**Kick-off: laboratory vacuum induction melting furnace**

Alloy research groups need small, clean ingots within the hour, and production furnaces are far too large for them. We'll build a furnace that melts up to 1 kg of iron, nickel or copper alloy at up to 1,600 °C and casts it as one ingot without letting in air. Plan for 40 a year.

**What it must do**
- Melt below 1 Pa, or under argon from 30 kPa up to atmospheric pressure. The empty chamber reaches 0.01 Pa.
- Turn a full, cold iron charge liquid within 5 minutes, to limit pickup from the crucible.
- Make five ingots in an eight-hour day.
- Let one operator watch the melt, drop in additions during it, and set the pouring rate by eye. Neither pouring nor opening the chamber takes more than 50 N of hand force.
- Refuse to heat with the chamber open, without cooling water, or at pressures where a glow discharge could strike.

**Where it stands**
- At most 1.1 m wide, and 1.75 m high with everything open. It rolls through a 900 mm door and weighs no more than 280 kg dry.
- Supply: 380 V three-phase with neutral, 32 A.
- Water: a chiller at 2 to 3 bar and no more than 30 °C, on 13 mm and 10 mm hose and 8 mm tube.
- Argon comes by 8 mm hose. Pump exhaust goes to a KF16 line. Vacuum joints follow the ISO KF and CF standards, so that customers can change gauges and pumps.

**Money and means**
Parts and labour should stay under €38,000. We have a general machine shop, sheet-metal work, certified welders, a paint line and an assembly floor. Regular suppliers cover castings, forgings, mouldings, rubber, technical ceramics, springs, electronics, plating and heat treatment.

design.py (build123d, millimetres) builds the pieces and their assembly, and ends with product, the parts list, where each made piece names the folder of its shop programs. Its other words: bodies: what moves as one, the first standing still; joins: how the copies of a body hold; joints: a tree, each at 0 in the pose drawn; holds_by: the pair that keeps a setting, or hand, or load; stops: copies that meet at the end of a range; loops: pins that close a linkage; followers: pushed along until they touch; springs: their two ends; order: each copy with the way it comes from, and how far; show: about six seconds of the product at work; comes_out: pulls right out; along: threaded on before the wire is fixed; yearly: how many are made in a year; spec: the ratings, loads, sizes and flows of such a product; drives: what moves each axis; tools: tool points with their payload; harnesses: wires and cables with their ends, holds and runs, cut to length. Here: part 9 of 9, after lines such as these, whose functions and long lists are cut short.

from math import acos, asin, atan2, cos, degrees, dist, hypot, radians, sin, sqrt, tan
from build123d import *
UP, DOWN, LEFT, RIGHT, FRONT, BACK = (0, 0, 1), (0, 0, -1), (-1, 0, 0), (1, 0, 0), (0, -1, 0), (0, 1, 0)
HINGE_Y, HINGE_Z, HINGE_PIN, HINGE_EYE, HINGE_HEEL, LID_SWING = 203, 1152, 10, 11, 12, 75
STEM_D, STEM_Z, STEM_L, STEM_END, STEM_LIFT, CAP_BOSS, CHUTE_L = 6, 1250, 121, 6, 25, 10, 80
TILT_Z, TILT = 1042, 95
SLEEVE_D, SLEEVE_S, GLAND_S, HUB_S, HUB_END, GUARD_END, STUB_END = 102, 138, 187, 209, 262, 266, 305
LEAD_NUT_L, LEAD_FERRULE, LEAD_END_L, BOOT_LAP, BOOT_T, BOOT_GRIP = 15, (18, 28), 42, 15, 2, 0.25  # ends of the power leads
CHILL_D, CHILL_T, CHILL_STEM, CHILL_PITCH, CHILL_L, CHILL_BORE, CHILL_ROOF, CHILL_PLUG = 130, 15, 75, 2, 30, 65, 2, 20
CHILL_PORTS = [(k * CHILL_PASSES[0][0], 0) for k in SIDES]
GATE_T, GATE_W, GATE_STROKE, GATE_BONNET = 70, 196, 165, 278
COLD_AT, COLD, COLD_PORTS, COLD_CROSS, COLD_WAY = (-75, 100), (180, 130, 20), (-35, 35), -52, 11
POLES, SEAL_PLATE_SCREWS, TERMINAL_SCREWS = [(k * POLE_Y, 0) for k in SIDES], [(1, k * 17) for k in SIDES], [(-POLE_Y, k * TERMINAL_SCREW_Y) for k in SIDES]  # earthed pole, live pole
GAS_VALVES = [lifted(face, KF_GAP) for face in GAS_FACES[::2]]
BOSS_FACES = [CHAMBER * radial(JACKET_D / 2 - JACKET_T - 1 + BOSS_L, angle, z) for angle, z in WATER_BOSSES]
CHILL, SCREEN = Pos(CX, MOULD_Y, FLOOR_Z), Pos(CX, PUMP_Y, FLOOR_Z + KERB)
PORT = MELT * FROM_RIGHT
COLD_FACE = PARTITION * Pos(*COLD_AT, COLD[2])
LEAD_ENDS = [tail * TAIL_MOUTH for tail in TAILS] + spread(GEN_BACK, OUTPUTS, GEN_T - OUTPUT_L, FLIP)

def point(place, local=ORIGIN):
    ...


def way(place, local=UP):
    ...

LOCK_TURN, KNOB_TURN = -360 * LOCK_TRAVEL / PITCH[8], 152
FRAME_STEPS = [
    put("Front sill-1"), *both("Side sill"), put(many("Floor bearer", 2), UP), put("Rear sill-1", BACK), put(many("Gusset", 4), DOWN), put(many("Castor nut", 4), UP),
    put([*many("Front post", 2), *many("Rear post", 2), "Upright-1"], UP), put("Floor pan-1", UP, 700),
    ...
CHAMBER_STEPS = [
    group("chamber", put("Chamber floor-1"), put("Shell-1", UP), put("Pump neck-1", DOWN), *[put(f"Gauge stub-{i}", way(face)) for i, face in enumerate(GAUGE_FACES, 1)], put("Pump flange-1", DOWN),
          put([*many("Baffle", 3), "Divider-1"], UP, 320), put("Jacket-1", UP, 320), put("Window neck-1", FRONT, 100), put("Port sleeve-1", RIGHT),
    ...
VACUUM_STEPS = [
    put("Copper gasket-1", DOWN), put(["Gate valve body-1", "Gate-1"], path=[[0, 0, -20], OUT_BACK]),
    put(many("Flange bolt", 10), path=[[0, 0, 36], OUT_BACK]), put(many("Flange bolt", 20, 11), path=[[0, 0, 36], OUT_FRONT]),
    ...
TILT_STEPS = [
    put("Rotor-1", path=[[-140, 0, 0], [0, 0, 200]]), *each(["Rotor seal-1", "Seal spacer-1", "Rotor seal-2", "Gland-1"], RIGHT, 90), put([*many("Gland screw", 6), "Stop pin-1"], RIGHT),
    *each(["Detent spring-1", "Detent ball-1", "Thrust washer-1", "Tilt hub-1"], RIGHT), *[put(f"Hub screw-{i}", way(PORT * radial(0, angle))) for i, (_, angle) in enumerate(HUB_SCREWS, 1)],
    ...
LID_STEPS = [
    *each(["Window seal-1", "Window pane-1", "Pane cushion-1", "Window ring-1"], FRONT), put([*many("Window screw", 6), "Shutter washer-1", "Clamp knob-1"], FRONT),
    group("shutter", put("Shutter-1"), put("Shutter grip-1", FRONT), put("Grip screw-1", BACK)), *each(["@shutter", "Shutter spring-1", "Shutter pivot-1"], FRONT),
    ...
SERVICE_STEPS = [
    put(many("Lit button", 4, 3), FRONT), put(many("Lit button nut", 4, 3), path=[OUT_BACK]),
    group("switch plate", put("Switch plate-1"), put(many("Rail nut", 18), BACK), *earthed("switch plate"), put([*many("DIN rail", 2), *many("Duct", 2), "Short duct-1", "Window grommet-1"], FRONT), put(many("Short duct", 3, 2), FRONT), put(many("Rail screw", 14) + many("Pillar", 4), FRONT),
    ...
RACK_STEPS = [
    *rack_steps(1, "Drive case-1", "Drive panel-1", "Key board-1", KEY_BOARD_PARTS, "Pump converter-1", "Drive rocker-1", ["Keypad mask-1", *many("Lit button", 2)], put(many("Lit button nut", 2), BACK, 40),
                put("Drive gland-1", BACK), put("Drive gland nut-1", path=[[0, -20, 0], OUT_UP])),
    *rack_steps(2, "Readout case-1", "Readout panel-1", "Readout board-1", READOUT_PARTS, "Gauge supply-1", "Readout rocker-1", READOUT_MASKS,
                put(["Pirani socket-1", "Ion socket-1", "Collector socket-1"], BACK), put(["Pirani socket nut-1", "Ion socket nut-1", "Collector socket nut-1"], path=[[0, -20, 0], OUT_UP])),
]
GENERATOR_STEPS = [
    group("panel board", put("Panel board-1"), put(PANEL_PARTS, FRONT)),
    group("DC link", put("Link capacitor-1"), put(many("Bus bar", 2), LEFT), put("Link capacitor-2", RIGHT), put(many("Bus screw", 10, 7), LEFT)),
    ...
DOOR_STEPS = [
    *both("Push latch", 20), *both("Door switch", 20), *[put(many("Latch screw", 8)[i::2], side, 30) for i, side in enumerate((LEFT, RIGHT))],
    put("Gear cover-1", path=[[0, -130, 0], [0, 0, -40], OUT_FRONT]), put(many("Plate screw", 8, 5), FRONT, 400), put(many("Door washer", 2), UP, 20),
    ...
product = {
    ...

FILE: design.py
    "order": FRAME_STEPS + CHAMBER_STEPS + VACUUM_STEPS + TILT_STEPS + LID_STEPS + SERVICE_STEPS + GENERATOR_STEPS + RACK_STEPS + DOOR_STEPS,
    "show": [
        {"move": {"lid": LID_SWING, "left door": 100, "right door": 100}, "seconds": 1},
        {"move": {"tilt": TILT}, "seconds": 0.8},
        {"move": {"tilt": 0, "lid": 0}, "seconds": 0.9},
        {"move": {"lid knob": LOCK_TURN, "vane pump": 1440, "molecular pump": 2880, "fan 1": 1440, "fan 2": 1440}, "seconds": 0.5},
        {"move": {"gate": -GATE_STROKE, "argon valve": 90, "left door": 0, "right door": 0}, "seconds": 0.7},
        {"move": {"argon valve": 0, "shutter": -70, "power knob 1": -120, "feeder": STEM_LIFT}, "seconds": 0.6},
        {"move": {"tilt": TILT, "feeder": 0}, "seconds": 1},
        {"move": {"tilt": 0, "shutter": 0, "power knob 1": 0, "lid knob": 0, "vent valve": 90}, "seconds": 0.8},
    ],
    "spec": {
        "size": [994, None, 1385],
        "grams": 240000,
        "volts": 380,
        "watts": 17000,
        # the rack panels have the standard's width and hole spacing across, but are 104 high, which is no whole number of units
        "mates": [["Pump flange-1", "CF160"], ["Exhaust port-1", "KF16"], ["Gas stub-1", "KF16"], ["Drive panel-1", "rack 19"], ["Readout panel-1", "rack 19"],
                  ["Dial stem-1", "G1/4 port"], ["Manifold-1", "G3/8 port"], ["Water boss-1", "G1/8 port", point(BOSS_FACES[0]), way(BOSS_FACES[0])], ["Outlet-1", "push-in 8"]],
        "flows": [{"of": "water", "bar": 3, "in": point(BOSS_FACES[0], (0, 0, -9)), "out": point(BOSS_FACES[1], (0, 0, -9)), "bore": 5},
                  {"of": "water", "bar": 3, "in": point(PORT, (*POLES[1], STUB_END - 2)), "out": point(LEAD_ENDS[0], (0, 0, LEAD_END_L - 2)), "bore": 5},
                  {"of": "water", "bar": 3, "in": point(LEAD_ENDS[1], (0, 0, LEAD_END_L - 2)), "out": point(PORT, (*POLES[0], STUB_END - 2)), "bore": 5},
                  {"of": "water", "bar": 3, **{end: point(COLD_FACE, (x, COLD[1] / 2 + 10, -COLD[2] / 2)) for end, x in zip(("in", "out"), COLD_PORTS)}, "bore": 5},
                  {"of": "water", "bar": 3, **{end: point(CHILL, (*xy, CHILL_PLUG / 2 - CHILL_L)) for end, xy in zip(("in", "out"), CHILL_PORTS)}, "bore": 5},
                  {"of": "argon", "bar": 0.3, "in": point(GAS_VALVES[0], (0, 0, 70)), "out": point(GAS_VALVES[0], (0, 0, 10)), "open": {"argon valve": 90}, "shut": {"argon valve": 0}, "bore": 5}],
        "work": [{"drive": "tilt", "by": "hand", "out": "tilt", "travel": TILT, "newtons": 5000}],
        "loads": [{"joint": "tilt", "newtons": 200}, {"in": "Jacket-1", "bar": 3}, {"in": "Coil-1", "bar": 3}, {"on": "Crucible-1", "newtons": 10, "way": DOWN}],
    },
}
